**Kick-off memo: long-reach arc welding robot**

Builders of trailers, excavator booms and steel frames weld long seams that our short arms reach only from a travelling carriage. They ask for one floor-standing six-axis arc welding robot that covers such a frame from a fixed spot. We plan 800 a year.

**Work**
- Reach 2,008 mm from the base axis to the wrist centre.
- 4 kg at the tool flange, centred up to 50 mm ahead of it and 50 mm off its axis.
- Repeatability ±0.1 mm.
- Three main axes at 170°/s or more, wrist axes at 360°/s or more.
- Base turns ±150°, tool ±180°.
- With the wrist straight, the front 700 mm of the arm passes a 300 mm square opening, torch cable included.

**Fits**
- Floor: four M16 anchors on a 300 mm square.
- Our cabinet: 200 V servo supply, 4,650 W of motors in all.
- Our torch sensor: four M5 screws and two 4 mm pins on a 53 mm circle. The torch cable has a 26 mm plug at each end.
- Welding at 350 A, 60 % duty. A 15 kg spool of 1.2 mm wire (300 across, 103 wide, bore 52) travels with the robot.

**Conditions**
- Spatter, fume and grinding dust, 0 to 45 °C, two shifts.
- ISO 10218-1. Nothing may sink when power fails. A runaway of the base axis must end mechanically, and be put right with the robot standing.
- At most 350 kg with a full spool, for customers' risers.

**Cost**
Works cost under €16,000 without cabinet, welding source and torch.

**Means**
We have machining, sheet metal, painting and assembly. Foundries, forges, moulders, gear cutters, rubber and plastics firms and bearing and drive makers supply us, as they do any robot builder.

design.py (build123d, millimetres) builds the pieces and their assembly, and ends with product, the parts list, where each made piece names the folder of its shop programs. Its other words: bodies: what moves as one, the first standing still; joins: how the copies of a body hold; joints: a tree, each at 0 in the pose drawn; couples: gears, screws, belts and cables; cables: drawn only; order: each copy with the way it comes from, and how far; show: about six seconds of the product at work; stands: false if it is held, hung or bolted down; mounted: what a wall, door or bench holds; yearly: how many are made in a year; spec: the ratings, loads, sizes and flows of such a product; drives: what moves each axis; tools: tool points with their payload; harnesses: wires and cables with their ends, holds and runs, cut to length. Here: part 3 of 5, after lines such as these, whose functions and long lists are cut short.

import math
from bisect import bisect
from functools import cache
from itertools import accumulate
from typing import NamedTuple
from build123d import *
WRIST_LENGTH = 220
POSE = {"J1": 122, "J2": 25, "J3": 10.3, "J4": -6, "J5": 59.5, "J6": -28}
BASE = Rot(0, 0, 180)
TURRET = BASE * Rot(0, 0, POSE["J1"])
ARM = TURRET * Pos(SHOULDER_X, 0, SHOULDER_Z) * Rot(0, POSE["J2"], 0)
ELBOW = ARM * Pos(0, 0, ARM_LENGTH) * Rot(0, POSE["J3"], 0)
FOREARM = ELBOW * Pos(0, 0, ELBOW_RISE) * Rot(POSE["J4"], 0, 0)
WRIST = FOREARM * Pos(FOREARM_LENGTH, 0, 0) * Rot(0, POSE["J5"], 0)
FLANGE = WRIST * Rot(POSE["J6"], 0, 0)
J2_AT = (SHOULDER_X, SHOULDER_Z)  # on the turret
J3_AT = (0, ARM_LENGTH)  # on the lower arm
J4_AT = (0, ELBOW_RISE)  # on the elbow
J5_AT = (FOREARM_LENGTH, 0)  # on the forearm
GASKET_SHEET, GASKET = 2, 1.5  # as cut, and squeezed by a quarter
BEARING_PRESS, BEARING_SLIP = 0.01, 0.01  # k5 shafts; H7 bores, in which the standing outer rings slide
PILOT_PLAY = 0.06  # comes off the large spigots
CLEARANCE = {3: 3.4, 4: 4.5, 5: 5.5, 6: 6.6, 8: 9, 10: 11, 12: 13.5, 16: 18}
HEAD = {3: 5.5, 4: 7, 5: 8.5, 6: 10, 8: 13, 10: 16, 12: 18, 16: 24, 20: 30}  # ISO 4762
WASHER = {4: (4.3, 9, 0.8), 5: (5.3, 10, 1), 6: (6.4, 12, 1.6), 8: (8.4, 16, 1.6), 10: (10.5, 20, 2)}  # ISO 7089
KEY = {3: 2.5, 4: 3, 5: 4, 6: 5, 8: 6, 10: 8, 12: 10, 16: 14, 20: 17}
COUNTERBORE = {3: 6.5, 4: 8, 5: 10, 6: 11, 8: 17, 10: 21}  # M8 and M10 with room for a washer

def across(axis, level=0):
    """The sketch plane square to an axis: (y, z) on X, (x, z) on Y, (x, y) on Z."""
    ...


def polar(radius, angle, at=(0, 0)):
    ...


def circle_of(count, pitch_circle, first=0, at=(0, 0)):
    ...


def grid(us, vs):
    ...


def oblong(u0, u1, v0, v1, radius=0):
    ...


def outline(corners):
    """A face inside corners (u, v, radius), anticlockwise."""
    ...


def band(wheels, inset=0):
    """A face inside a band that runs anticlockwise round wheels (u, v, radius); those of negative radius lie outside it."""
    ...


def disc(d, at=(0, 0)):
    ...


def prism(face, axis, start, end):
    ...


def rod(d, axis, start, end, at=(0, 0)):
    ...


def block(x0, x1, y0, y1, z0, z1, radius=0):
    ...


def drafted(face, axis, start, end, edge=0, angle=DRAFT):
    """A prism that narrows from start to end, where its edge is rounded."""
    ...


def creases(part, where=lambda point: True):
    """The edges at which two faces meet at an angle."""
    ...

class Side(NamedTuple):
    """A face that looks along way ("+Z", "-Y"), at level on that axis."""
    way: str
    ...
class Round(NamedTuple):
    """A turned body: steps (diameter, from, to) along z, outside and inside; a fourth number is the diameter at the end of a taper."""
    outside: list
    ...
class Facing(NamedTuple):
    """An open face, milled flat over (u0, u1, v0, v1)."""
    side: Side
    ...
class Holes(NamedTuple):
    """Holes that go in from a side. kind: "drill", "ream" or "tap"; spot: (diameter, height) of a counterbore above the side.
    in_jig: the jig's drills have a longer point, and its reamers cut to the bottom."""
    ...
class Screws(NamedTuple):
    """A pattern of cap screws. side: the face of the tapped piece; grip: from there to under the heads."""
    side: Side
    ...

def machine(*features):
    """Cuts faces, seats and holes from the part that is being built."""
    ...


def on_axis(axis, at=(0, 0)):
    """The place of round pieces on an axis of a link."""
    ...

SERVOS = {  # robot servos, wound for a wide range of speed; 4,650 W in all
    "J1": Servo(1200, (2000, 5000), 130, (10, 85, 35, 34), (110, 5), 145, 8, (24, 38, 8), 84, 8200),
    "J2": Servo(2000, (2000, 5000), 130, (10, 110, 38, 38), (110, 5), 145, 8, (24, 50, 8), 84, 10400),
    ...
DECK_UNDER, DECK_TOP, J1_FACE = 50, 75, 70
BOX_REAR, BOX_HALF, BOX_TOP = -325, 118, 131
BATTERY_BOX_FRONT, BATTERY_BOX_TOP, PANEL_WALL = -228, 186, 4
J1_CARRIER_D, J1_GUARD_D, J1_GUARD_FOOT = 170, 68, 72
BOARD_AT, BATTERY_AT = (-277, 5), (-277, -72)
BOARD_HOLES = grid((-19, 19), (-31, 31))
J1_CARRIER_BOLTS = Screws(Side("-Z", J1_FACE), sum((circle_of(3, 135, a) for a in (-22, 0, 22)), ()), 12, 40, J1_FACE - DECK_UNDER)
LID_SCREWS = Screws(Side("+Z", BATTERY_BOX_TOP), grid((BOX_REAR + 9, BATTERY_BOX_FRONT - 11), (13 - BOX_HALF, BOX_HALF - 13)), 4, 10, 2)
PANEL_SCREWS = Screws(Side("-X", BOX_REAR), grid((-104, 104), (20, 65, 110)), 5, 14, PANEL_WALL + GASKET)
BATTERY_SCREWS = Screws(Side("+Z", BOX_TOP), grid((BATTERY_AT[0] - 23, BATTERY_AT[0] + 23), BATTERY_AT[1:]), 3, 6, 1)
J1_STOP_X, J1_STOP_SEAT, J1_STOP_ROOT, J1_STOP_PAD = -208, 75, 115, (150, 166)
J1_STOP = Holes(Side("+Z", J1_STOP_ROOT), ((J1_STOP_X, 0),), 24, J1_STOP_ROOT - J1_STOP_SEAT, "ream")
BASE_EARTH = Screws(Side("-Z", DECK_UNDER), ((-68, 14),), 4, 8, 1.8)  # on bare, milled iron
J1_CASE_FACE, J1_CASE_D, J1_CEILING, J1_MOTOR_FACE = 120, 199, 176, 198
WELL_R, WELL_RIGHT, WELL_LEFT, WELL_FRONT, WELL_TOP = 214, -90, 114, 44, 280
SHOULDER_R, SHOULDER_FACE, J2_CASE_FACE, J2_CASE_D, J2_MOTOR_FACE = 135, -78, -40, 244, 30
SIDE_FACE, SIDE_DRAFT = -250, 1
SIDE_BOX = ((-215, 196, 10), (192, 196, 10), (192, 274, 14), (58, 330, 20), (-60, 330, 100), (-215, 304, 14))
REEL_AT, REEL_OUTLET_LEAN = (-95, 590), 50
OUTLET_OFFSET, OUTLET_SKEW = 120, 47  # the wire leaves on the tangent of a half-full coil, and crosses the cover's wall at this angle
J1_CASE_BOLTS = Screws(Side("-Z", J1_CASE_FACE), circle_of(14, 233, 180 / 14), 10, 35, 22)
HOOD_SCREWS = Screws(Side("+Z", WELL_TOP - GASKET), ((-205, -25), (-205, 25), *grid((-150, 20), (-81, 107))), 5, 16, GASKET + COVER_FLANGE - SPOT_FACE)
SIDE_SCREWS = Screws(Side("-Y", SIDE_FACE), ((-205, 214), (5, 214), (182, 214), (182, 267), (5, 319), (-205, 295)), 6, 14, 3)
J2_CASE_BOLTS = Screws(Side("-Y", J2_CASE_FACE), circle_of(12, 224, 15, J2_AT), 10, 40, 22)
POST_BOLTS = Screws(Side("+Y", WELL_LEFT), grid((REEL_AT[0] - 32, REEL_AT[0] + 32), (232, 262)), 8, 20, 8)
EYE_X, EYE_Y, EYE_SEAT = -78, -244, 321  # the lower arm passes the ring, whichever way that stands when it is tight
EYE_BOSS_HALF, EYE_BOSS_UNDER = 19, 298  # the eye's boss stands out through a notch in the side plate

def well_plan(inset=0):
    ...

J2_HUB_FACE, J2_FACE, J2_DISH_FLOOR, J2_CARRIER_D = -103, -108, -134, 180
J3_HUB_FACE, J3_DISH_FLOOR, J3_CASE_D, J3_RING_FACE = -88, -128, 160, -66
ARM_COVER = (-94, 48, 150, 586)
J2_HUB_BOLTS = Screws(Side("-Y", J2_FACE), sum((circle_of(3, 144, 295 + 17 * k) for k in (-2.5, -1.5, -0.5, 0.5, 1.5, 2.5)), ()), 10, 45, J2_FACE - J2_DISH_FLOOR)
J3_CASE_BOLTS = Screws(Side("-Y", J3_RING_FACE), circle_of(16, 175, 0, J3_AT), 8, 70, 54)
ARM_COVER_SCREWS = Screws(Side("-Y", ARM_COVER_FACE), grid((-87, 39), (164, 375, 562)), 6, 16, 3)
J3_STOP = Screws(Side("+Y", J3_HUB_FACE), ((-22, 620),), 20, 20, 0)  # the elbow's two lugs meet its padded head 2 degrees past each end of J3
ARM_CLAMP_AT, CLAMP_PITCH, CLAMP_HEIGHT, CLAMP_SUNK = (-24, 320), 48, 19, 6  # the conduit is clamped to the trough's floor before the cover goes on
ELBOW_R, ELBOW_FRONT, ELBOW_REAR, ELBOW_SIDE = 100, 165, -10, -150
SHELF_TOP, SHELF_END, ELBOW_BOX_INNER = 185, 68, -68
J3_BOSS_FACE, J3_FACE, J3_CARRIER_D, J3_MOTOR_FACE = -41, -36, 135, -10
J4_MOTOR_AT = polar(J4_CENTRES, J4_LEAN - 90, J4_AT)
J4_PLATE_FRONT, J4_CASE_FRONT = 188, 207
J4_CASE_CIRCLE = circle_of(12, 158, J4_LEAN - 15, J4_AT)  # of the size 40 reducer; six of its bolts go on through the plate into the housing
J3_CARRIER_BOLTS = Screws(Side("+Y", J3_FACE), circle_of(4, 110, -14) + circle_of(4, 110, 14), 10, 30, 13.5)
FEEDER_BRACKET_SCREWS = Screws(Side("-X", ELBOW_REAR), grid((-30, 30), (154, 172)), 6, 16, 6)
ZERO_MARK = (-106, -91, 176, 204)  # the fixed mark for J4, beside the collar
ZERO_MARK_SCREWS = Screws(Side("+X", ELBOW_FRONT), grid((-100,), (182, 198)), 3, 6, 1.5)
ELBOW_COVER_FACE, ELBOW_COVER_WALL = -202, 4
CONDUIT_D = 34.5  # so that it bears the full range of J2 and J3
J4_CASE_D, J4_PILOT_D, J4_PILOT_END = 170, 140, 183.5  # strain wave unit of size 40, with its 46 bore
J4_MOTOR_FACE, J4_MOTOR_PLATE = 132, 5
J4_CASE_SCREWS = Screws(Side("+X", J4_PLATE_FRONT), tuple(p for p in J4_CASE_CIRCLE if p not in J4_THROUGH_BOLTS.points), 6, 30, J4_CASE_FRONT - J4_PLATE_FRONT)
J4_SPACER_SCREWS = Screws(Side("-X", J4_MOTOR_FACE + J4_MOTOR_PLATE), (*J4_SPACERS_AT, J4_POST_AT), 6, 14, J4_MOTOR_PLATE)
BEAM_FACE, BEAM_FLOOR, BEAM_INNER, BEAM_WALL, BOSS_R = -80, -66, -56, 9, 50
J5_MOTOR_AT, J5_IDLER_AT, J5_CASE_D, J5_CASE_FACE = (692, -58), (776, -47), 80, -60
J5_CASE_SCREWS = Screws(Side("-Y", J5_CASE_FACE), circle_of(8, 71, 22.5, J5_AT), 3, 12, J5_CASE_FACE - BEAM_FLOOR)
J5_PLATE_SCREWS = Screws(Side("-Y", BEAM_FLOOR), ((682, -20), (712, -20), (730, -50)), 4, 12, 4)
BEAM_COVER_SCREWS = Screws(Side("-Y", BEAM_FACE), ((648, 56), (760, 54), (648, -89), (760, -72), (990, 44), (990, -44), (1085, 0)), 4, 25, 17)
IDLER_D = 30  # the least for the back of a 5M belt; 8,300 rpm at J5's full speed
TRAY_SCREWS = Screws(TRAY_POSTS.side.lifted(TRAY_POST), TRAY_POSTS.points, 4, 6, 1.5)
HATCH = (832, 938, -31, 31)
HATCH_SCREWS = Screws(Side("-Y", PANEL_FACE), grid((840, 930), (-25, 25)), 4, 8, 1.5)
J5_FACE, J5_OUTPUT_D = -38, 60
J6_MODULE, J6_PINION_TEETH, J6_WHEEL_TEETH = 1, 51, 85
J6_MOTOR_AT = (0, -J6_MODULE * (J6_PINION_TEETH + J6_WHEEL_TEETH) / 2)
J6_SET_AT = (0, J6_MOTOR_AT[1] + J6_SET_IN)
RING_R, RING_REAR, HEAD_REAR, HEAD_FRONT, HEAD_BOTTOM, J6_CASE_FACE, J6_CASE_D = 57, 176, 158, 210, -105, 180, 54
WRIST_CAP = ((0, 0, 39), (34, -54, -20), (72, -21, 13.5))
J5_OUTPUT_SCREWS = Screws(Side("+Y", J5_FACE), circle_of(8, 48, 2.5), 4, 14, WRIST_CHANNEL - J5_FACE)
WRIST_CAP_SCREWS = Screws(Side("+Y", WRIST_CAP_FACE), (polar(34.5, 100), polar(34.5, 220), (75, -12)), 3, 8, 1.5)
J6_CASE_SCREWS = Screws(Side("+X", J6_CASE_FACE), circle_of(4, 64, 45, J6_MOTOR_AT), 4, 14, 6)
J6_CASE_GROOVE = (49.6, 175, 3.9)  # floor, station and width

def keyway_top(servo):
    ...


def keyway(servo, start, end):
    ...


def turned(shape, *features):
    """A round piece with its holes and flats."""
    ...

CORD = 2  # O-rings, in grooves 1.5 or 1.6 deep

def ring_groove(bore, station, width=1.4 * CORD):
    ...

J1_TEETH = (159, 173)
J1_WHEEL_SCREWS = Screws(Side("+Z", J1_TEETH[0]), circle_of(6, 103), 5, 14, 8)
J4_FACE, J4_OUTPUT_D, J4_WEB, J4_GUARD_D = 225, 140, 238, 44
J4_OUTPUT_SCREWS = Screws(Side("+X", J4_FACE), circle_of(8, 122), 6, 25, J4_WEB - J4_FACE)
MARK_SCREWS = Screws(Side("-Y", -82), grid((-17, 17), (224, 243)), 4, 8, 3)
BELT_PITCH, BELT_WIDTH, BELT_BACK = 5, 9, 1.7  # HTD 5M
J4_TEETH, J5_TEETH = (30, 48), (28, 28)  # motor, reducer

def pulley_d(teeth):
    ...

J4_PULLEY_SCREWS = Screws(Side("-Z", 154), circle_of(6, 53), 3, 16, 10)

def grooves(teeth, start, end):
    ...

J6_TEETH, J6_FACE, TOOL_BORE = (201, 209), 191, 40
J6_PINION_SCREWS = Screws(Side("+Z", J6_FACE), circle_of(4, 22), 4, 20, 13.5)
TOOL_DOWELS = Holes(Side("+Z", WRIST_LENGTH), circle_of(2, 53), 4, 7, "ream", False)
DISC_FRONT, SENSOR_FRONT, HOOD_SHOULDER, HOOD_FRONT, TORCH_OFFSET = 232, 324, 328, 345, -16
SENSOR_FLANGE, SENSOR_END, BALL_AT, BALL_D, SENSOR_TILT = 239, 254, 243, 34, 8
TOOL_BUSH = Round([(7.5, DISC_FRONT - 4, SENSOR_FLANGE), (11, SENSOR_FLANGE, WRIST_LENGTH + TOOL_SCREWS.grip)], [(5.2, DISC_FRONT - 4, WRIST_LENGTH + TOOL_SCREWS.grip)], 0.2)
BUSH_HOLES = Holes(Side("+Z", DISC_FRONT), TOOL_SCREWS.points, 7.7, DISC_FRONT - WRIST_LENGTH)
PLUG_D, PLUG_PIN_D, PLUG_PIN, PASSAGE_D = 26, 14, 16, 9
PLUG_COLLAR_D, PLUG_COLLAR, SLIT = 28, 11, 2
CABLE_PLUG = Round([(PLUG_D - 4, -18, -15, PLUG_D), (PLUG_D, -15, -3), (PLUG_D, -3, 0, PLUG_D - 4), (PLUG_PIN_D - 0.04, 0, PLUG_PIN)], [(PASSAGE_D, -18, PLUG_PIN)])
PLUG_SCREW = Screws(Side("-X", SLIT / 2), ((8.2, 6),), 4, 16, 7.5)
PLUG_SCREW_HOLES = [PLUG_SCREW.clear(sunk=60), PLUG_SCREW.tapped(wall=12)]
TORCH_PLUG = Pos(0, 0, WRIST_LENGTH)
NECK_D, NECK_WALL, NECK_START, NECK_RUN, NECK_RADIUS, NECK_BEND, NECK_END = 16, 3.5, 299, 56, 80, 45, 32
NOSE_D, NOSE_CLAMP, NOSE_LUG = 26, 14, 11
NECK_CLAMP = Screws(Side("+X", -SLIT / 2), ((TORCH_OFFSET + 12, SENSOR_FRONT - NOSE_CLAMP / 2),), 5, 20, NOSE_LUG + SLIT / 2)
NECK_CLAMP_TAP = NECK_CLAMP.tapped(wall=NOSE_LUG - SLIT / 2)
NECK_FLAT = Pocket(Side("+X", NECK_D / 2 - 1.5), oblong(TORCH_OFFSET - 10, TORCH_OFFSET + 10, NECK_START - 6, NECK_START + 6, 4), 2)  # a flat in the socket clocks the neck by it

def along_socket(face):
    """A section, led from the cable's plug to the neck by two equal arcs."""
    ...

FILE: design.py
def make_shock_sensor():
    """The housing. Its springs, which seat the ball and let the torch tilt in a collision, and its contact stay undrawn."""
    with BuildPart() as sensor:
        add(Round([(74, DISC_FRONT, SENSOR_END)], [(PLUG_COLLAR_D + 8, DISC_FRONT, DISC_FRONT + 3.2), (PLUG_D + 4.4, DISC_FRONT + 3.2, SENSOR_END)], 0.1).body())
        with Locations((0, 0, BALL_AT)):
            Sphere(BALL_D / 2, mode=Mode.SUBTRACT)
        machine(BUSH_HOLES._replace(side=Side("+Z", SENSOR_FLANGE), spot=(14, SENSOR_END - SENSOR_FLANGE)), TOOL_DOWELS._replace(side=Side("-Z", DISC_FRONT)))
    return sensor.part


def slits(at, reach, start, end):
    """Frees the two jaws of a clamp on +y: one cut along the bore from its mouth at start, and one across it beyond end."""
    (x, y), beyond = at, end + math.copysign(1, end - start)
    along, behind = block(x - SLIT / 2, x + SLIT / 2, y, y + reach, start, end), block(x - reach, x + reach, y, y + reach, end, beyond)
    return (along + behind) & rod(2 * reach - 0.2, "Z", start, beyond, at)


def plug_rooms():
    """What a socket leaves free for the cable's plug and its pinch screw."""
    return [rod(PLUG_PIN_D, "Z", 0, PLUG_PIN), slits((0, 0), PLUG_COLLAR_D / 2 + 1, 0, PLUG_COLLAR), *(room for holes in PLUG_SCREW_HOLES for room in holes.rooms())]


def plug_thread(place):
    return [{**t, **{key: list((place * Pos(t[key])).position) for key in ("from", "to")}} for t in PLUG_SCREW.tapped(wall=10).threads()]


def make_sensor_ball():
    """Its skirt covers the live collar."""
    skirt, end = WRIST_LENGTH + PLUG_COLLAR, SENSOR_END + 4
    with BuildPart() as ball:
        add([rod(PLUG_COLLAR_D + 3, "Z", WRIST_LENGTH, skirt + 1.5), rod(PLUG_D, "Z", skirt, end)])
        with Locations((0, 0, BALL_AT)):
            Sphere(BALL_D / 2 - 0.02)
        add([rod(PLUG_COLLAR_D + 0.2, "Z", WRIST_LENGTH, skirt), rod(PLUG_D - 4, "Z", skirt, SENSOR_FRONT), TORCH_PLUG * PLUG_SCREW_HOLES[0].rooms()[0]], mode=Mode.SUBTRACT)
    return ball.part


def make_torch_socket():
    nose, jaws = (0, TORCH_OFFSET), SENSOR_FRONT - NOSE_CLAMP
    with BuildPart() as socket:
        add([TORCH_PLUG * rod(PLUG_COLLAR_D, "Z", 0, PLUG_COLLAR), rod(PLUG_D - 4, "Z", WRIST_LENGTH, SENSOR_END + 4), rod(NOSE_D, "Z", 290, SENSOR_FRONT, nose)])
        loft([across("Z", SENSOR_END + 4) * disc(PLUG_D - 1), across("Z", 290) * disc(NOSE_D - 2, nose)])
        add(block(-NOSE_LUG, NOSE_LUG, TORCH_OFFSET, TORCH_OFFSET + 18, jaws, SENSOR_FRONT, 1))
        add([rod(NECK_D, "Z", NECK_START, SENSOR_FRONT, nose) - Pos(0.02, 0, -0.5) * NECK_FLAT.rooms()[0], *along_socket(disc(PASSAGE_D))], mode=Mode.SUBTRACT)
        add([slits(nose, NOSE_D, SENSOR_FRONT, jaws), *(TORCH_PLUG * room for room in plug_rooms())], mode=Mode.SUBTRACT)
        machine(NECK_CLAMP.clear(), NECK_CLAMP_TAP)
    return socket.part


def make_cable_plug():
    with BuildPart() as plug:
        add([turned(CABLE_PLUG), block(0.05 - SLIT / 2, SLIT / 2 - 0.05, PLUG_PIN_D / 2 - 1, PLUG_PIN_D / 2 + 3, 0, 3.5)])
        machine(PLUG_SCREW.clear(wall=PLUG_SCREW.length)._replace(d=PLUG_SCREW.size + 0.2))
    return plug.part


def make_tool_bush():
    return turned(TOOL_BUSH)


# ---------------------------------------------------------------- sheet metal
def sheet(face, side, thickness, *features, windows=()):
    """A flat piece that lies on a side."""
    with BuildPart() as piece:
        extrude(across(side.way[1], side.level) * face, thickness, side.out)
        for window in windows:
            extrude(across(side.way[1], side.level) * window, thickness, side.out, mode=Mode.SUBTRACT)
        machine(*features)
    return piece.part


class Strap(NamedTuple):
    """A bent strip: its middle line (u, v), seen along axis, from start to end on that axis."""
    line: tuple
    thickness: float
    radius: float
    axis: str
    start: float
    end: float

    def bends(self):
        ways = [Vector(b) - Vector(a) for a, b in zip(self.line, self.line[1:])]
        return [math.degrees(math.atan2(a.cross(b).Z, a.dot(b))) for a, b in zip(ways, ways[1:])]

    def body(self):
        ways = [(Vector(b) - Vector(a)).normalized() for a, b in zip(self.line, self.line[1:])]
        edges = {}
        for hand in (-1, 1):
            edges[hand] = []
            for point, before, after, angle in zip(self.line, [ways[0], *ways], [*ways, ways[-1]], [0, *self.bends(), 0]):
                corner = Vector(point) + Vector(0, 0, 1).cross((before + after).normalized()) * hand * self.thickness / 2 / math.cos(math.radians(angle / 2))
                edges[hand].append((corner.X, corner.Y, angle and self.radius + self.thickness * (angle * hand < 0)))
        return prism(outline(edges[-1] + edges[1][::-1]), self.axis, self.start, self.end)


def bent(strap, *features):
    with BuildPart() as piece:
        add(strap.body())
        machine(*features)
    return piece.part


def slot(at, width, travel, angle=0):
    return band([(*p, width / 2) for p in circle_of(2, travel, angle, at)])


PANEL_SIDE = Side("-X", BOX_REAR - PANEL_SCREWS.grip)
PANEL = oblong(-114, 114, 4, 126, 6)
SOCKETS = {"power": (34, 96), "signal": (42, 34), "current": (-52, 90), "feeder": (-72, 42), "gas": (-30, 42)}
SOCKET_PITCH, OVER_LEVERS = {"power": 103, "signal": 83}, 57  # heavy-duty housings, sizes 16B and 10B
SOCKET_SCREWS = Screws(PANEL_SIDE, tuple((SOCKETS[s][0] + u, SOCKETS[s][1] + v) for s, pitch in SOCKET_PITCH.items() for u, v in grid((-pitch / 2, pitch / 2), (-16, 16))), 4, 10, 5)
EARTH_SCREW = BASE_EARTH._replace(side=PANEL_SIDE.lifted(-PANEL_WALL).reverse(), points=((-29, 104),))
INLET_SCREWS = Screws(PANEL_SIDE, sum((circle_of(2, 38, 90, SOCKETS[s]) for s in ("current", "feeder", "gas")), ()), 4, 8, 4)
TURRET_CLAMP_AT, TURRET_CLAMP_LEAN, PLATE_SADDLE_AT = (56, 280), -30, (-70, 248)
SPACER_THICKNESS, SADDLE_THICKNESS = 6, 1
ARM_BRACKETS_AT = grid(ARM_CLAMP_AT[:1], (185, 535))
ARM_BRACKET_SCREWS = Screws(ARM_COVER_SCREWS.side.lifted(3), sum((circle_of(2, CLAMP_PITCH, 0, at) for at in ARM_BRACKETS_AT), ()), 5, 16, 5)
PLATE_SADDLE_SCREWS = Screws(Side("-Y", SIDE_FACE - SIDE_SCREWS.grip), circle_of(2, CLAMP_PITCH, 90, PLATE_SADDLE_AT), 5, 12, SPACER_THICKNESS + SADDLE_THICKNESS)
PLATE_SADDLE_TAPS = PLATE_SADDLE_SCREWS.tapped(wall=SIDE_SCREWS.grip)
PANEL_TAPS = [pattern.tapped(wall=PANEL_WALL) for pattern in (SOCKET_SCREWS, INLET_SCREWS, EARTH_SCREW)]


def socket_span(socket, longer, width, radius):
    half = (SOCKET_PITCH[socket] + longer) / 2
    return oblong(-half, half, -width / 2, width / 2, radius)


def make_socket_panel():
    windows = [Pos(*at) * outline(socket_span(s, -17, 35, 3)) if s in SOCKET_PITCH else disc(24, at) for s, at in SOCKETS.items()]
    return sheet(outline(PANEL), PANEL_SIDE.lifted(-PANEL_WALL), PANEL_WALL, PANEL_SCREWS.clear(), *PANEL_TAPS, windows=windows)


def make_panel_gasket():
    return sheet(outline(PANEL), PANEL_SCREWS.side, GASKET_SHEET, PANEL_SCREWS.clear(), windows=[outline(oblong(-95, 95, 12, BOX_TOP - 14, 14))])

def make_turret_gasket():
    rim, opening = ((well_plan(inset) & outline(oblong(-300, WELL_FRONT + 1 - inset, WELL_RIGHT + 2, 200))).faces()[0] for inset in (0, 15))
    return sheet(rim, HOOD_SCREWS.side, GASKET_SHEET, HOOD_SCREWS.clear(), windows=[opening])


def make_battery_lid():
    return sheet(outline(oblong(BOX_REAR + 1, BATTERY_BOX_FRONT - 3, 4 - BOX_HALF, BOX_HALF - 4, 5)), LID_SCREWS.side, LID_SCREWS.grip, LID_SCREWS.clear())


BUNDLE_EXIT, BUNDLE_NOTCH, BUNDLE_THROAT = (-160, 250), 40, 26


def bundle_notch(wider, rear):
    """Open to the side plate's rear edge, so that the plate goes on past the connected welding bundle. Its narrower throat keeps the grommet in."""
    (x, z), half, throat = BUNDLE_EXIT, (BUNDLE_NOTCH + wider) / 2, (BUNDLE_THROAT + wider) / 2
    side = [(rear, throat, 0), (x - 12 - half, throat, 2), (x - 12 - half, half, 4), (x + 12 + half, half, half - 1)]
    return outline([(u, z - v, r) for u, v, r in side] + [(u, z + v, r) for u, v, r in reversed(side)])


def make_edge_grommet():
    """It fills the notch, and is slit to go round the bundle."""
    with BuildPart() as grommet:
        outside, rear = SIDE_FACE - SIDE_SCREWS.grip, SIDE_BOX[0][0]
        add([prism(bundle_notch(8, rear + 10), "Y", SIDE_FACE + 1.5, SIDE_FACE), prism(bundle_notch(0, rear), "Y", SIDE_FACE, outside),
             prism(bundle_notch(8, rear), "Y", outside, outside - 1.5)])
        slit = outline(oblong(rear - 1, BUNDLE_EXIT[0], BUNDLE_EXIT[1] - 0.1, BUNDLE_EXIT[1] + 0.1))
        add([prism(face, "Y", SIDE_FACE + 2, outside - 2) for face in (slot(BUNDLE_EXIT, BUNDLE_D + 2, 12), slit)], mode=Mode.SUBTRACT)
    return grommet.part


def make_side_plate():
    windows = [bundle_notch(0, SIDE_BOX[0][0] - 1), *(disc(CLEARANCE[5], p) for p in circle_of(2, CLAMP_PITCH, TURRET_CLAMP_LEAN, TURRET_CLAMP_AT)),
               outline(oblong(EYE_X - EYE_BOSS_HALF - 2, EYE_X + EYE_BOSS_HALF + 2, EYE_BOSS_UNDER - 2, 340, 2))]
    return sheet(outline(SIDE_BOX), SIDE_SCREWS.side, SIDE_SCREWS.grip, SIDE_SCREWS.clear(), PLATE_SADDLE_TAPS, windows=windows)


def make_arm_cover():
    return sheet(outline(oblong(*ARM_COVER, 5)), ARM_COVER_SCREWS.side, ARM_COVER_SCREWS.grip, ARM_COVER_SCREWS.clear(), ARM_BRACKET_SCREWS.clear(wall=ARM_BRACKET_SCREWS.length))


def make_belt_hatch():
    return sheet(outline(oblong(*HATCH, 6)), HATCH_SCREWS.side, HATCH_SCREWS.grip, HATCH_SCREWS.clear())


def make_coil_tray():
    face = band(((989, 20, 8), (989, -20, 8), (*J5_AT, 43))) - disc(22, BEAM_COVER_SCREWS.points[-1])
    return sheet(face.face(), TRAY_SCREWS.side, TRAY_SCREWS.grip, TRAY_SCREWS.clear(), windows=[disc(18, J5_AT)])


def make_wrist_cap():
    return sheet(band(WRIST_CAP), WRIST_CAP_SCREWS.side, WRIST_CAP_SCREWS.grip, WRIST_CAP_SCREWS.clear())


def make_zero_plate():
    return sheet(outline(oblong(-24, 24, 218, 249, 3)), MARK_SCREWS.side, MARK_SCREWS.grip, MARK_SCREWS.clear())


def make_zero_mark():
    return sheet(outline(oblong(*ZERO_MARK, 2)), ZERO_MARK_SCREWS.side, ZERO_MARK_SCREWS.grip, ZERO_MARK_SCREWS.clear())


J4_MOTOR_SCREWS = Screws(Side("-X", J4_MOTOR_FACE), SERVOS["J4"].holes(J4_MOTOR_AT), 5, 12, 7)
J5_MOTOR_SCREWS = Screws(Side("+Y", BEAM_FLOOR), SERVOS["J5"].holes(J5_MOTOR_AT), 4, 8, 4)


def make_j4_motor_plate():
    ears = sorted((*J4_SPACER_SCREWS.points, *circle_of(4, 78, 45, J4_MOTOR_AT)), key=lambda p: math.atan2(p[1] - J4_MOTOR_AT[1], p[0] - J4_MOTOR_AT[0]))
    return sheet(band([(*p, 8.5) for p in ears]), J4_MOTOR_SCREWS.side.reverse(), J4_MOTOR_PLATE, J4_MOTOR_SCREWS.tapped(wall=J4_MOTOR_PLATE), J4_SPACER_SCREWS.clear(),
                 windows=[disc(SERVOS["J4"].pilot[0] + 0.4, J4_MOTOR_AT)])


def make_j5_motor_plate():
    windows = [disc(SERVOS["J5"].pilot[0] + 0.4, J5_MOTOR_AT), *(slot(p, CLEARANCE[4], 3) for p in J5_PLATE_SCREWS.points)]
    face = outline(((668, -80, 7), (717, -80, 7), (738, -61, 7), (738, -12, 7), (668, -12, 7)))
    return sheet(face, J5_PLATE_SCREWS.side, J5_PLATE_SCREWS.grip, J5_MOTOR_SCREWS.tapped(wall=J5_PLATE_SCREWS.grip), windows=windows)


def make_saddle_bar():
    return sheet(outline(oblong(-32, 32, -10, 10, 3)), Side("+Z", 0), SPACER_THICKNESS, windows=[disc(CLEARANCE[5], p) for p in circle_of(2, CLAMP_PITCH)])


REEL_FACE, REEL_COVER_WALL, REEL_RIM = 214, 2, 345
REEL_POST = Strap(((WELL_LEFT + 4, 218), (WELL_LEFT + 4, 310), (REEL_FACE - 4, 412), (REEL_FACE - 4, 640)), 8, 12, "X", REEL_AT[0] - 48, REEL_AT[0] + 48)
SPINDLE_SCREWS = Screws(Side("-Y", REEL_FACE + REEL_COVER_WALL), circle_of(3, 56, 90 + REEL_OUTLET_LEAN + OUTLET_SKEW, REEL_AT), 6, 18, 8 + REEL_COVER_WALL)
REEL_POST_HOLES = [POST_BOLTS.clear(), SPINDLE_SCREWS.clear()]
FEEDER_BOTTOM = 132
FEEDER_BRACKET = Strap(((ELBOW_REAR - 3, 184), (ELBOW_REAR - 3, FEEDER_BOTTOM - 3), (-135, FEEDER_BOTTOM - 3)), 6, 10, "Y", -44, 44)
FEEDER_SCREWS = Screws(Side("-Z", FEEDER_BOTTOM), grid((-122, -104), (-30, 30)), 6, 16, 6)
FEEDER_BRACKET_HOLES = [FEEDER_BRACKET_SCREWS.clear(), FEEDER_SCREWS.clear()]
CABLE_BRACKET = Strap(((-33, 2.5), (42.5, 2.5), (42.5, 78)), 5, 7.5, "Y", -11, 11)
BRACKET_SADDLE_AT = (0, 45)
BRACKET_SADDLE_SCREWS = Screws(Side("-X", 40), circle_of(2, CLAMP_PITCH, 90, BRACKET_SADDLE_AT), 5, 12, SPACER_THICKNESS + SADDLE_THICKNESS)
CABLE_BRACKET_HOLES = [Holes(Side("-Z", 0), circle_of(2, CLAMP_PITCH), CLEARANCE[5], CABLE_BRACKET.thickness), BRACKET_SADDLE_SCREWS.tapped(wall=CABLE_BRACKET.thickness)]
BATTERY, BATTERY_PAD, BATTERY_ROOM = (30, 52, 15), 3, 17  # the foam pad is squeezed by a third under the rigid strap
BATTERY_CLIP = Strap(tuple((BATTERY_AT[0] + u, BOX_TOP + 0.5 + v) for u, v in ((-28, 0), (-16, 0), (-16, BATTERY_ROOM), (16, BATTERY_ROOM), (16, 0), (28, 0))),
                     1, 1, "Y", BATTERY_AT[1] - 8, BATTERY_AT[1] + 8)


def make_reel_post():
    return bent(REEL_POST, *REEL_POST_HOLES, OUTLET_TAPS)


def make_feeder_bracket():
    return bent(FEEDER_BRACKET, *FEEDER_BRACKET_HOLES)


def make_cable_bracket():
    return bent(CABLE_BRACKET, *CABLE_BRACKET_HOLES)


def make_battery_clip():
    return bent(BATTERY_CLIP, BATTERY_SCREWS.clear())


# ---------------------------------------------------------------- wire reel, about its spindle from the post outward
REEL_DEPTH, REEL_RIM_D = REEL_RIM - REEL_FACE, 360
REEL_COVER_HOLES = Holes(Side("-Z", 0), circle_of(3, 56, -90), 12.5, REEL_COVER_WALL)  # steel rings in them take the screws' force
OUTLET_Z = 67  # the middle of the coil
REEL_OUTLET = Holes(Side("-Y", -168), ((0, OUTLET_Z),), 25, 12)
OUTLET_BRACKET = Strap(((97, -10.5), (-142.5, -10.5), (-142.5, OUTLET_Z + 18)), 5, 7.5, "X", -OUTLET_OFFSET - 16, -OUTLET_OFFSET + 16)
OUTLET_SCREWS = Screws(Side("-Z", -REEL_POST.thickness), grid((-OUTLET_OFFSET,), (58, 85)), 6, 12, OUTLET_BRACKET.thickness)
OUTLET_TAPS = Holes(Side("-Y", REEL_FACE - REEL_POST.thickness), tuple(polar(v, REEL_OUTLET_LEAN - 90, polar(u, REEL_OUTLET_LEAN, REEL_AT)) for u, v in OUTLET_SCREWS.points),
                    OUTLET_SCREWS.size, REEL_POST.thickness, "tap")
FUNNEL_THREAD, FUNNEL_LENGTH = 16, 14  # M16 x 1.5
FUNNEL_HOLE = Holes(Side("-Y", -145), ((-OUTLET_OFFSET, OUTLET_Z),), FUNNEL_THREAD + 0.5, OUTLET_BRACKET.thickness)
OUTLET_BRACKET_HOLES = [OUTLET_SCREWS.clear(), FUNNEL_HOLE]
REEL_SPIGOT_D = 14  # goes through the lid and takes the screw's force
REEL_LID_SCREW = Screws(Side("+Z", REEL_DEPTH + REEL_COVER_WALL), ((0, 0),), 8, 16, 2)


def reel_cup(inset):
    return drafted(disc(336 - 2 * inset), "Z", REEL_DEPTH, inset, 16 - inset, 4)


def make_reel_cover():
    with BuildPart() as cover:
        add([reel_cup(0), rod(REEL_RIM_D, "Z", REEL_DEPTH - REEL_COVER_WALL, REEL_DEPTH)])
        add(reel_cup(REEL_COVER_WALL), mode=Mode.SUBTRACT)
        machine(REEL_COVER_HOLES, REEL_OUTLET)
    return cover.part


def make_outlet_bracket():
    return bent(OUTLET_BRACKET, *OUTLET_BRACKET_HOLES)


def make_wire_funnel():
    return turned(Round([(FUNNEL_THREAD, -FUNNEL_LENGTH, 0), (22, 0, 28)], [(14, -FUNNEL_LENGTH, -8, 6), (6, -8, 0, 3), (3, 0, 8), (11.2, 8, 28)]))


def make_funnel_nut():
    with BuildPart() as nut:
        with BuildSketch():
            RegularPolygon(10, 6, major_radius=False)
            Circle(FUNNEL_THREAD / 2, mode=Mode.SUBTRACT)
        extrude(amount=6)
    return nut.part


def make_reel_lid():
    return sheet(disc(REEL_RIM_D), Side("+Z", REEL_DEPTH), REEL_COVER_WALL, windows=[disc(REEL_SPIGOT_D + 0.5)])


SPOOL_FROM, SPOOL_TO, SPOOL_BORE, SPOOL_PIN = 16, 119, 52, (44.5, 0)  # spool D300
COIL, HUB_END, HUB_THREAD = (SPOOL_FROM + 4, SPOOL_TO - 4), SPOOL_TO + 8, 50
SPINDLE_TAPS = [Holes(Side("-Z", REEL_COVER_WALL), REEL_COVER_HOLES.points, 6, 8, "tap"), REEL_LID_SCREW.tapped()]


def make_reel_spindle():
    steps = [(72, REEL_COVER_WALL, 10), (25, 10, HUB_END), (40, HUB_END, REEL_DEPTH), (REEL_SPIGOT_D, REEL_DEPTH, REEL_LID_SCREW.side.level)]
    return turned(Round(steps), *SPINDLE_TAPS)


def make_reel_hub():
    with BuildPart() as hub:
        add(turned(Round([(46, 10, 11), (110, 11, SPOOL_FROM), (SPOOL_BORE - 0.4, SPOOL_FROM, SPOOL_TO), (HUB_THREAD, SPOOL_TO, HUB_END)], [(25.1, 10, HUB_END)], 0)))
        add(rod(10, "Z", SPOOL_FROM, SPOOL_FROM + 10, SPOOL_PIN))
    return hub.part


def make_spool_nut():
    with BuildPart() as nut:
        add(turned(Round([(76, SPOOL_TO, HUB_END)], [(HUB_THREAD, SPOOL_TO, HUB_END)])))
        add([rod(14, "Z", SPOOL_TO, HUB_END, p) for p in circle_of(8, 82)], mode=Mode.SUBTRACT)
    return nut.part


def make_wire_spool():
    return turned(Round([(300, SPOOL_FROM, COIL[0]), (190, *COIL), (300, COIL[1], SPOOL_TO)], [(SPOOL_BORE, SPOOL_FROM, SPOOL_TO)], 1), Holes(Side("-Z", SPOOL_FROM), (SPOOL_PIN,), 11, 14))


def make_wire_coil():
    return turned(Round([(284, *COIL)], [(190, *COIL)], 0))


def make_cable_boot():
    """Buttoned into the elbow's wall, it closes the gap to the feeder, so that no finger reaches the J4 belt."""
    return turned(Round([(54, 41, SHELF_END), (50, SHELF_END, SHELF_END + 9), (54, SHELF_END + 9, SHELF_END + 13, 49)], [(46, 41, SHELF_END + 13)]))


FEEDER_NOSE, FEEDER_SOCKET = 46, 35
FEEDER_PLUG = on_axis("X", J4_AT) * Pos(0, 0, FEEDER_SOCKET) * Rot(180, 0, 90)  # a key reaches its pinch screw from the feeder's top


def make_wire_feeder():
    with BuildPart() as feeder:
        add(prism(outline(((-140, FEEDER_BOTTOM, 10), (-28, FEEDER_BOTTOM, 10), (-28, 192, 8), (40, 192, 10), (40, 272, 10), (-110, 272, 20), (-140, 245, 20))), "Y", -58, 46))
        fillet(creases(feeder.part), 6)
        add([rod(76, "Y", 40, 120, (-88, 175)), block(-128, -30, 40, 92, 222, 246, 8)])  # geared motor; gas valve and terminals
        add(on_axis("X", J4_AT) * Round([(22, -215, -150, 32), (38, -150, -130), (34, -130, FEEDER_NOSE)]).body())
        round_collar = rod(PLUG_COLLAR_D + 2, "Z", FEEDER_SOCKET - FEEDER_NOSE, PLUG_COLLAR + 1) - rod(PLUG_COLLAR_D, "Z", 0, PLUG_COLLAR + 1)
        add([FEEDER_PLUG * room for room in (round_collar, *plug_rooms())], mode=Mode.SUBTRACT)
        machine(FEEDER_SCREWS.tapped())
    return feeder.part


# ---------------------------------------------------------------- motors and reducers, to their catalogue sizes
def servo_section(servo, relieved=True):
    half, corner = servo.square / 2, servo.pitch_circle / 2
    face = (outline(oblong(-half, half, -half, half)) & disc(2 * corner + 1.5 * servo.screw + 0.04 * servo.square)).faces()[0]
    if relieved:
        face -= [band(((*polar(corner, a), HEAD[servo.screw] / 2 + 1), (*polar(2 * corner, a), 0.45 * corner + HEAD[servo.screw]))) for a in (45, 135, 225, 315)]
    return face.faces()[0]


def servo_sockets(servo):
    """(x, z) of the mouths of the power and the encoder socket."""
    _, stator, brake, encoder = servo.lengths
    height = 10 if servo.square > 60 else 5
    return (servo.square / 2 + height, -stator - brake / 2), (servo.cap / 2 + height, -stator - brake - encoder / 2)


def shaft_tap(servo):
    return Holes(Side("+Z", servo.shaft[1]), ((0, 0),), 6 if servo.shaft[0] > 20 else 5, 18, "tap", False)


def make_motor(joint):
    servo = SERVOS[joint]
    flange, stator = servo.lengths[:2]
    with BuildPart() as motor:
        add([prism(servo_section(servo, False), "Z", -flange, 0), prism(servo_section(servo), "Z", -stator, -flange), rod(servo.pilot[0], "Z", 0, servo.pilot[1])])
        add([rod(0.5 * servo.square, "Z", 4 - stator, -flange - 4), rod(servo.shaft[0] + 4.1, "Z", -stator, servo.pilot[1])], mode=Mode.SUBTRACT)
        machine(Holes(Side("+Z", 0), servo.holes(), CLEARANCE[servo.screw], flange))
    return motor.part


def make_brake(joint):
    servo = SERVOS[joint]
    (_, stator, length, _), (x, z) = servo.lengths, servo_sockets(servo)[0]
    with BuildPart() as brake:
        add([prism(servo_section(servo), "Z", -stator - length, -stator), rod(24 if servo.square > 60 else 12, "X", 0, x, (0, z))])
        add([rod(0.6 * servo.square, "Z", z - 2, z + 2), rod(servo.shaft[0] + 4.1, "Z", -stator - length, -stator)], mode=Mode.SUBTRACT)
    return brake.part


def make_encoder(joint):
    servo = SERVOS[joint]
    start, (x, z) = -sum(servo.lengths[1:3]), servo_sockets(servo)[1]
    with BuildPart() as encoder:
        add([drafted(disc(servo.cap), "Z", start, start - servo.lengths[3], servo.cap / 20, 2), rod(16 if servo.square > 60 else 10, "X", 0, x, (0, z))])
        add(rod(0.7 * servo.cap, "Z", z, start), mode=Mode.SUBTRACT)
    return encoder.part


def make_rotor(joint):
    """Shaft, magnets, brake disc and code disc, with the key."""
    servo = SERVOS[joint]
    (flange, stator, brake, _), (d, length, key) = servo.lengths, servo.shaft
    with BuildPart() as rotor:
        add(Round([(d + 4, -stator - brake - 4, servo.pilot[1] + 1), (d, servo.pilot[1] + 1, length)]).body())
        add([rod(0.5 * servo.square - 1, "Z", 6 - stator, -flange - 6), rod(0.6 * servo.square - 2, "Z", -stator - brake / 2 - 1.5, -stator - brake / 2 + 1.5),
             rod(0.6 * servo.cap, "Z", -stator - brake - 5, -stator - brake - 4), block(0, keyway_top(servo) - 0.2, -key / 2, key / 2, 0.45 * length, length - 2)])
        if servo.square > 60:
            machine(shaft_tap(servo))
    return rotor.part


class Cycloidal(NamedTuple):
    """A two-stage cycloidal reducer; its discs, pins and cranks stay undrawn."""
    name: str
    ratio: float  # turns of the input, on its own link, to one of the joint; negative if they turn against each other
    case: Round
    carrier: Round
    case_holes: Holes
    carrier_taps: Holes
    bearing: tuple  # bore, outside, width, the two stations
    seal: tuple  # bore, outside, width, station
    case_rings: tuple  # O-rings round the case's pilots: bore, stations
    face_ring: tuple  # O-ring in the output face, inside its bolts: bore, station
    grams: tuple  # case, carrier, a bearing ring


CYCLOIDALS = {
    "J1": Cycloidal("hollow cycloidal reducer RV-100C, 36.75:1, 980 N m", -36.75,
                    Round([(210, 78, 98), (250, 98, J1_CASE_FACE), (J1_CASE_D - PILOT_PLAY, J1_CASE_FACE, 140)], [(190, 78, 86), (184, 86, 100), (172, 100, 126), (184, 126, 140)]),
                    Round([(J1_CARRIER_D, J1_FACE, 86), (156, 86, 100), (170, 100, 126), (156, 126, 140)], [(71, J1_FACE, 124), (93, 124, 128), (100 + BEARING_SLIP, 128, 140)]),
                    J1_CASE_BOLTS.clear(), J1_CARRIER_BOLTS.tapped(), (156, 184, 14, (86, 126)), (170, 190, 8, 78), (196, 130), (110, J1_FACE), (7200, 10300, 450)),
    "J2": Cycloidal("cycloidal reducer RV-110E, 111:1, 1078 N m", 111,
                    Round([(198, 22, -J2_CASE_FACE), (J2_CASE_D - PILOT_PLAY, -J2_CASE_FACE, 62), (204, 62, 84)], [(188, 22, 36), (178, 36, 70), (188, 70, 84)]),
                    Round([(162, 22, 36), (176, 36, 70), (162, 70, 84), (172, 84, 85), (J2_CARRIER_D, 85, -J2_FACE)], [(44, 22, 30), (32, 30, -J2_FACE)]),
                    J2_CASE_BOLTS.about(J2_AT).clear(), J2_HUB_BOLTS.about().tapped(), (162, 188, 14, (22, 70)), (180, 200, 12, 86), (241, 51), (115, -J2_FACE), (6000, 9600, 450)),
    "J3": Cycloidal("cycloidal reducer RV-40E, 120:1 on the case, 412 N m", 120,
                    Round([(J3_CASE_D - PILOT_PLAY, 60, -J3_RING_FACE), (190, -J3_RING_FACE, -J3_HUB_FACE), (J3_CASE_D - PILOT_PLAY, -J3_HUB_FACE, 106)],
                          [(148, 60, 72), (137, 72, 94), (148, 94, 106)]),
                    Round([(J3_CARRIER_D, -J3_FACE, 60), (124, 60, 72), (135, 72, 94), (124, 94, 106)], [(38, -J3_FACE, 54), (26, 54, 106)]),
                    J3_CASE_BOLTS.about(J3_AT)._replace(grip=J3_RING_FACE - J3_HUB_FACE).clear(), J3_CARRIER_BOLTS.about().tapped(),
                    (124, 148, 12, (60, 94)), (135, 155, 12, 46), (157, 98, 63.2), (70, -J3_FACE), (3100, 5000, 300)),
}


def face_ring_station(unit):
    """Where the middle of the O-ring in the output face lies; it stands a fifth of its cord proud."""
    station = unit.face_ring[1]
    return station + 0.3 * CORD * (1 if station == unit.carrier.outside[0][1] else -1)


def make_reducer_case(joint):
    unit = CYCLOIDALS[joint]
    bore, *stations = unit.case_rings
    return turned(unit.case, *(ring_groove(bore, z) for z in stations), unit.case_holes)


def make_reducer_carrier(joint):
    unit = CYCLOIDALS[joint]
    bore, z = unit.face_ring
    with BuildPart() as carrier:
        add(turned(unit.carrier, unit.carrier_taps))
        add(Round([(bore + 4.8, z - 0.8 * CORD, z + 0.8 * CORD)], [(bore - 0.8, z - 0.8 * CORD, z + 0.8 * CORD)], 0).body(), mode=Mode.SUBTRACT)
        if joint == "J1":
            with PolarLocations(68, 3):
                add(Round([(16, 140, 142), (34, 142, 151)]).body())  # the crankshafts' spur gears
    return carrier.part


INPUT_GEARS = {"J2": Round([(40, -24, 24), (26, 24, 80), (30, 80, 98)], [(24, -24, 21), (6.6, 21, 92), (11, 92, 98)]),
               "J3": Round([(34, 14, 53), (20, 53, 88), (24, 88, 104)], [(19, 14, 51), (5.5, 51, 98), (9.5, 98, 104)])}
SHAFT_SCREWS = {"J1": Screws(Side("-Z", J1_MOTOR_FACE - SERVOS["J1"].shaft[1]), ((0, 0),), 6, 16, 5),
                "J2": Screws(Side("+Z", 20), ((0, 0),), 6, 85, 72), "J3": Screws(Side("+Z", 50), ((0, 0),), 5, 60, 48)}


def make_input_gear(joint):
    shape = INPUT_GEARS[joint]
    with BuildPart() as gear:
        add(turned(shape))
        add(keyway(SERVOS[joint], *shape.inside[0][1:]), mode=Mode.SUBTRACT)
    return gear.part


def make_j1_centre_gear():
    return turned(Round([(80 + BEARING_PRESS, 126, 138), (86, 138, 142), (100, 142, 152), (116, 152, J1_TEETH[0]), (85.97, J1_TEETH[0], J1_CEILING),
                         (80 + BEARING_PRESS, J1_CEILING, 185.5)], [(71, 126, 185.5)]), J1_WHEEL_SCREWS.tapped(wall=7))


J6_MOTOR_FACE = 153
J6_MOTOR_SCREWS = Screws(Side("-Z", J6_MOTOR_FACE), SERVOS["J6"].holes(), 4, 10, 4)
J6_GRUB = Holes(Side("-X", -9), ((0, 162),), 3, 5.5, "tap")
STRAIN_WAVE = {  # circular spline in the bearing's outer ring, flexspline on its inner ring, wave generator
    "J4": ((Round([(J4_PILOT_D - PILOT_PLAY, J4_PILOT_END, J4_PLATE_FRONT), (J4_CASE_D, J4_PLATE_FRONT, J4_CASE_FRONT)], [(60.2, J4_PILOT_END, 189), (124.1, 189, J4_CASE_FRONT)]),
            J4_CASE_SCREWS._replace(points=J4_CASE_CIRCLE).about(J4_AT).clear()),
           (Round([(124, 189.1, J4_CASE_FRONT + 0.5), (J4_OUTPUT_D - PILOT_PLAY, J4_CASE_FRONT + 0.5, J4_FACE)], [(102, 189.1, 216), (60.2, 216, J4_FACE)]), J4_OUTPUT_SCREWS.about().tapped()),
           (Round([(60, 154, 191), (101, 191, 206), (60, 206, 222)], [(46, 154, 222)]), J4_PULLEY_SCREWS.tapped())),
    "J5": ((Round([(J5_CASE_D, 44, -J5_CASE_FACE), (54, -J5_CASE_FACE, 68)], [(J5_OUTPUT_D + 0.1, 44, 57), (27.2, 57, 68)]), J5_CASE_SCREWS.about(J5_AT).tapped()),
           (Round([(J5_OUTPUT_D, -J5_FACE, 56.9)], [(27.2, -J5_FACE, 47), (41, 47, 56.9)]), J5_OUTPUT_SCREWS.about().tapped()),
           (Round([(27, 40, 48), (40, 48, 56), (27, 56, 68.5), (25, 68.5, 84.5)], [(17, 40, 84.5)], 0.3), Facing(Side("+X", 12), (-5, 5, 69.5, 86)))),
    "J6": ((Round([(J6_CASE_D, J6_MOTOR_FACE, 186), (42, 186, 190)], [(30, J6_MOTOR_FACE, 166), (36.1, 166, 184), (30.1, 184, 190)]), J6_MOTOR_SCREWS.tapped(),
            Holes(Side("-X", -27), J6_GRUB.points, 6, 14), ring_groove(*J6_CASE_GROOVE)),
           (Round([(36, 166.1, 183.9), (30, 183.9, J6_FACE), (10, J6_FACE, 195)], [(33, 166.1, 176), (0, 176, 195)], 0.3), J6_PINION_SCREWS.tapped()),
           (Round([(18, 158, 167), (32, 167, 174)], [(8, 158, 174)], 0.3), J6_GRUB)),
}


def make_circular_spline(joint):
    with BuildPart() as case:
        add(turned(*STRAIN_WAVE[joint][0]))
        if joint == "J6":
            add(block(-28, 28, -28, 28, J6_CASE_FACE, J6_CASE_FACE + J6_CASE_SCREWS.grip, 6) - rod(44, "Z", 170, 190))
            add(rod(60, "Z", J6_MOTOR_FACE, HEAD_REAR) - block(-21, 21, -21, 21, J6_MOTOR_FACE, HEAD_REAR), mode=Mode.SUBTRACT)
            machine(J6_CASE_SCREWS.about(J6_MOTOR_AT).clear())
    return case.part


def make_flexspline(joint):
    return turned(*STRAIN_WAVE[joint][1])


def make_wave_generator(joint):
    with BuildPart() as generator:
        add(turned(*STRAIN_WAVE[joint][2]))
        if joint == "J6":
            add(keyway(SERVOS[joint], 158, 174), mode=Mode.SUBTRACT)
    return generator.part


def pulley_grub(joint):
    """The set screw's hole in a motor pulley, whose own z starts at the belt's edge."""
    return Holes(Side("-X", -SERVOS[joint].shaft[0] / 2 - 6), ((0, 14.5),), 4, 6.6, "tap")


def make_motor_pulley(joint):
    teeth, bore = {"J4": J4_TEETH, "J5": J5_TEETH}[joint][0], SERVOS[joint].shaft[0]
    with BuildPart() as pulley:
        add(turned(Round([(pulley_d(teeth) + 5, -2, -1), (pulley_d(teeth), -1, 10), (pulley_d(teeth) + 5, 10, 11), (bore + 12, 11, 18)], [(bore, -2, 18)], 0.3), pulley_grub(joint)))
        add([*grooves(teeth, -1, 10), keyway(SERVOS[joint], -2, 18)], mode=Mode.SUBTRACT)
    return pulley.part


BELTS = {"J4": ((*J4_MOTOR_AT, pulley_d(J4_TEETH[0]) / 2), (*J4_AT, pulley_d(J4_TEETH[1]) / 2)),
         "J5": ((*J5_MOTOR_AT, pulley_d(J5_TEETH[0]) / 2), (*J5_IDLER_AT, -IDLER_D / 2 - BELT_BACK), (*J5_AT, pulley_d(J5_TEETH[1]) / 2))}


def make_belt(joint):
    with BuildPart() as belt:  # drawn as its back, without teeth
        extrude(band(BELTS[joint], -BELT_BACK), BELT_WIDTH)
        extrude(band(BELTS[joint]), BELT_WIDTH, mode=Mode.SUBTRACT)
    return belt.part


def make_idler_stud():
    with BuildPart() as stud:
        add(Round([(6, -10, 0), (12, 0, 1), (10, 1, 13), (14, 13, 16)], chamfer=0.2).body())
        with BuildSketch(across("Z", 16)):
            RegularPolygon(KEY[6] / 2, 6, major_radius=False)
        extrude(amount=-4, mode=Mode.SUBTRACT)
    return stud.part


def make_idler_roller():
    return turned(Round([(IDLER_D, 1.1, 12.9)], [(10.1, 1.1, 12.9)], 0.3))


# ---------------------------------------------------------------- standard parts
@cache
def make_screw(size, length):
    with BuildPart() as screw:  # ISO 4762
        add(Round([(size, -length, 0), (HEAD[size], 0, size)], chamfer=size / 10).body())
        with BuildSketch(across("Z", size)):
            RegularPolygon(KEY[size] / 2, 6, major_radius=False)
        extrude(amount=-0.55 * size, mode=Mode.SUBTRACT)
    return screw.part


def make_washer_screw(pattern):
    with BuildPart() as screw:  # ISO 10644; its washer is captive, and is drawn in one with it
        add([make_screw(pattern.size, pattern.length), Pos(0, 0, -WASHER[pattern.size][2]) * make_washer(pattern.size - 1, *WASHER[pattern.size][1:])])
    return screw.part


def make_set_screw(size, length):
    with BuildPart() as screw:  # ISO 4026
        add(Round([(size, -length, 0)], chamfer=size / 10).body())
        with BuildSketch():
            RegularPolygon(size / 4, 6, major_radius=False)
        extrude(amount=-0.4 * length, mode=Mode.SUBTRACT)
    return screw.part


def make_lock_nut():
    with BuildPart() as nut:  # ISO 7040 M5
        with BuildSketch():
            RegularPolygon(4, 6, major_radius=False)
            Circle(2.5, mode=Mode.SUBTRACT)
        extrude(amount=4.7)
        add(Round([(7.5, 4.7, 6.2, 6.4)], [(5, 4.7, 6.2)], 0).body())
    return nut.part


def make_washer(bore, outside, thickness):
    return turned(Round([(outside, 0, thickness)], [(bore, 0, thickness)], 0))


def make_dowel(d, length):
    return turned(Round([(d, 0, length)]))  # ISO 2338


def make_ring(bore, outside, width, outer):
    """The inner or the outer ring of a rolling bearing."""
    middle = (bore + outside) / 2
    return turned(Round([(outside if outer else middle - 0.05, 0, width)], [(middle + 0.05 if outer else bore, 0, width)], 0.3))


def make_grooved_ring(bore, outside, width, outer):
    """A ring of a deep-groove or crossed-roller bearing. The row of balls or rollers is drawn as a collar on the inner ring, in the outer ring's groove"""
    middle, play = (bore + outside) / 2, 0.05 * outer
    start, end = 0.3 * width - play, 0.7 * width + play
    track = [(middle + 2 * play, 0, start), (middle + 3.5 + 2 * play, start, end), (middle + 2 * play, end, width)]
    return turned(Round([(outside, 0, width)], track, 0.3) if outer else Round(track, [(bore, 0, width)], 0.3))


def make_lip_seal(bore, outside, width):
    """As moulded: the lip is 0.6 under its shaft, the jacket 0.3 over its bore."""
    inner, outer = (bore - 0.6) / 2, (outside + 0.3) / 2
    with BuildPart() as seal:
        revolve(Plane.XZ * outline(((inner + 1, 0), (outer, 0), (outer, width), (outer - 1.5, width), (outer - 1.5, 1.5), (inner + 2.2, 1.5), (inner + 1.8, 0.9 * width),
                                    (inner, 0.8 * width), (inner, 0.6 * width))), Axis.Z)
    return seal.part


def make_o_ring(bore, cord):
    with BuildPart() as ring:
        Torus((bore + cord) / 2, cord / 2)
    return ring.part


def make_post(size, length, stud):
    """A hexagon spacer with a stud at one end and a thread in the other."""
    with BuildPart() as post:
        with BuildSketch():
            RegularPolygon(HEAD[size] / 2, 6, major_radius=False)
        extrude(amount=length)
        add(rod(size, "Z", -stud, 0))
        add(rod(size, "Z", length - 7, length), mode=Mode.SUBTRACT)
    return post.part


def make_j1_buffer():
    return make_washer(J1_STOP.d - 0.5, 30, J1_STOP_PAD[1] - J1_STOP_PAD[0])


def make_j3_buffer():
    return make_washer(HEAD[J3_STOP.size] - 0.5, 52, J3_STOP.size)


def make_j2_buffer():
    with BuildPart() as buffer:
        add([drafted(disc(46), "Z", 0, 22, 4, 3), rod(8, "Z", -8, 0)])
    return buffer.part


def make_eye_bolt():
    with BuildPart() as eye:  # DIN 580 M12
        add([rod(12, "Z", -20, 0), drafted(disc(30), "Z", 0, 16, 3, 10)])
        with Locations(Plane.YZ.shift_origin((0, 0, 36))):
            Torus(21, 6)
    return eye.part

CLAMP_TAPS = Holes(Side("-Z", 0), circle_of(2, CLAMP_PITCH), 5, 15, "tap", False)
CLAMP_OUTLINE = ((-29, 0), (29, 0), (29, 22, 6), (14, 2 * CLAMP_HEIGHT + 1, 12), (-14, 2 * CLAMP_HEIGHT + 1, 12), (-29, 22, 6))
BUNDLE_D, SADDLE_D = 23, 26


def make_mouth_seal():
    """Fills the elbow cover's mouth round the conduit's clamp."""
    half, top = 38, ELBOW_SIDE - ELBOW_COVER_FACE - ELBOW_COVER_WALL + 3.5  # squeezed by three tenths
    return sheet(outline(((-half, 0, 2), CLAMP_OUTLINE[0], *CLAMP_OUTLINE[:0:-1], (half, 0, 2), (half, top, 2), (-half, top, 2))), Side("+Y", -4), 8)


def make_conduit_clamp():
    with BuildPart() as clamp:  # its two halves are drawn as one
        add(prism(outline(CLAMP_OUTLINE), "Y", -9, 9))
        add(rod(CONDUIT_D, "Y", -9, 9, (0, CLAMP_HEIGHT)), mode=Mode.SUBTRACT)
        machine(CLAMP_TAPS)
    return clamp.part


def make_clamp_half():
    with BuildPart() as half:
        add(block(-31, 31, -9, 9, 0, CLAMP_HEIGHT, 2))
        add(rod(CONDUIT_D, "Y", -9, 9), mode=Mode.SUBTRACT)
        machine(Holes(Side("+Z", CLAMP_HEIGHT - CLAMP_SUNK), circle_of(2, CLAMP_PITCH), CLEARANCE[5], CLAMP_HEIGHT - CLAMP_SUNK, spot=(COUNTERBORE[5], CLAMP_SUNK)))
    return half.part


def make_saddle_liner():
    """Slit to go round the bundle. Its flanges hide the steel's edges, and the bundle bends in its flared mouths."""
    bore, waist, flange, mouth = BUNDLE_D - 1.5, SADDLE_D + 0.6, SADDLE_D + 5, BUNDLE_D + 3
    return turned(Round([(flange, -13, -10), (waist, -10, 10), (flange, 10, 13)], [(mouth, -13, -6, bore), (bore, -6, 6), (bore, 6, 13, mouth)]))


def make_saddle():
    r, t = SADDLE_D / 2, SADDLE_THICKNESS
    with BuildPart() as saddle:
        add([prism(band(((0, r, r + t), (0, -r, r + t))), "Y", -9, 9), block(-31, 31, -9, 9, 0, t, 4)])
        add(prism(band(((0, r, r), (0, -r, r))), "Y", -9, 9), mode=Mode.SUBTRACT)
        split(bisect_by=Plane.XY)
        machine(Holes(Side("+Z", t), circle_of(2, CLAMP_PITCH), CLEARANCE[5], t))
    return saddle.part


def make_grommet():
    return turned(Round([(20.8, -10, 0), (26, 0, 4)], [(8, -10, 4)], 1))


def make_blanking_plug():
    return turned(Round([(20.8, -9, 0), (26, 0, 3)], [(15, -9, 0), (0, 0, 3)], 1))


def make_base_socket(name):
    pivot, grip = SOCKET_PITCH[name] / 2 - 22, SOCKET_PITCH[name] / 2 + 9
    with BuildPart() as socket:  # bulkhead housing with its insert, and its two locking levers, which lie open
        add([prism(band(((hand * pivot, 13, 6), (hand * grip, 18, 3))), "Y", 2.5 - OVER_LEVERS / 2, OVER_LEVERS / 2 - 2.5) for hand in (-1, 1)])
        add(block(3 - grip, grip - 3, 4.5 - OVER_LEVERS / 2, OVER_LEVERS / 2 - 4.5, 0, 28), mode=Mode.SUBTRACT)
        add([rod(8, "Y", -OVER_LEVERS / 2, OVER_LEVERS / 2, (hand * pivot, 13)) for hand in (-1, 1)])
        for span, start, end in (((10, 43, 4), 0, 5), ((-11, 42, 5), 0, 28), ((-19, 34, 3), -12, 0)):
            add(prism(outline(socket_span(name, *span)), "Z", start, end))
        add(prism(outline(socket_span(name, -17, 36, 3)), "Z", 14, 28), mode=Mode.SUBTRACT)
        machine(Holes(Side("+Z", 5), [corner[:2] for corner in socket_span(name, 0, 32, 0)], CLEARANCE[4], 5))
    return socket.part


def make_inlet(d, length, bore):
    """A round bulkhead socket on a two-hole flange."""
    with BuildPart() as inlet:
        add([prism(band(((0, -19, 6), (0, 0, 15), (0, 19, 6), (0, 0, 15))), "Z", 0, INLET_SCREWS.grip), Round([(23, -14, 0), (d, 0, length)]).body()])
        add(rod(bore, "Z", -14 if bore < 8 else 6, length), mode=Mode.SUBTRACT)
        machine(Holes(Side("+Z", INLET_SCREWS.grip), circle_of(2, 38, 90), CLEARANCE[4], INLET_SCREWS.grip))
    return inlet.part


BOARD_SIZE, BOARD_LIFT = (48, 72, 1.6), 10


def make_battery_board():
    x, y, thickness = BOARD_SIZE
    return sheet(outline(oblong(-x / 2, x / 2, -y / 2, y / 2)), Side("+Z", 0), thickness, windows=[disc(3.2, p) for p in BOARD_HOLES])


def make_battery_pad():
    return sheet(outline(oblong(-12, 12, -8, 8)), Side("-Z", BATTERY_ROOM), BATTERY_PAD)


def make_battery():
    width, length, height = BATTERY
    with BuildPart() as battery:
        add(prism(slot((0, height / 2), height, width - height), "Y", -length / 2, length / 2))
    return battery.part


# ---------------------------------------------------------------- parts list: what each piece is, and where its copies sit on which body
FRAMES = {"base": BASE, "turret": TURRET, "J1 centre gear": TURRET, "J1 rotor": TURRET, "J2 rotor": TURRET, "reel": TURRET, "lower arm": ARM,
          "elbow": ELBOW, "J3 rotor": ELBOW, "J4 input": ELBOW, "J4 rotor": ELBOW, "forearm": FOREARM, "J5 input": FOREARM, "J5 rotor": FOREARM, "J5 idler": FOREARM,
          "wrist": WRIST, "J6 pinion": WRIST, "J6 rotor": WRIST, "flange": FLANGE, "torch": FLANGE}
WHITE, BLACK, ZINC = "#e2e6d5 paint", "blackened steel", "zinc steel"  # Munsell 10GY 9/1
IRON, CAST, ALUMINIUM, STEEL, GEAR_STEEL = "ductile iron", "aluminium A356", "aluminium 6061-T6", "steel C45", "case-hardening steel 16MnCr5"
SHEET, PLATE, STRONG_PLATE, LIGHT_SHEET, ACETAL = "steel DC01", "mild steel S235", "structural steel S355", "aluminium 5052-H32", "acetal (POM)"
TOUGH_STEEL = "alloy steel 42CrMo4"  # bought quenched and tempered, to 30 HRC

J2_AXIS, J3_ON_ARM, J4_AXIS, J5_AXIS = on_axis("Y", J2_AT), on_axis("Y", J3_AT), on_axis("X", J4_AT), on_axis("Y", J5_AT)
PITCH_AXIS, ROLL_AXIS = on_axis("Y"), on_axis("X")
J6_DRIVE = on_axis("X", J6_SET_AT) * Rot(0, 0, 180)
J6_OUTPUT = on_axis("X", J6_SET_AT) * Rot(0, 0, -90 - (POSE["J6"] + 90) * J6_WHEEL_TEETH / J6_PINION_TEETH)
OUTLET = Side("+Y", REEL_FACE).place(REEL_AT, -REEL_OUTLET_LEAN)
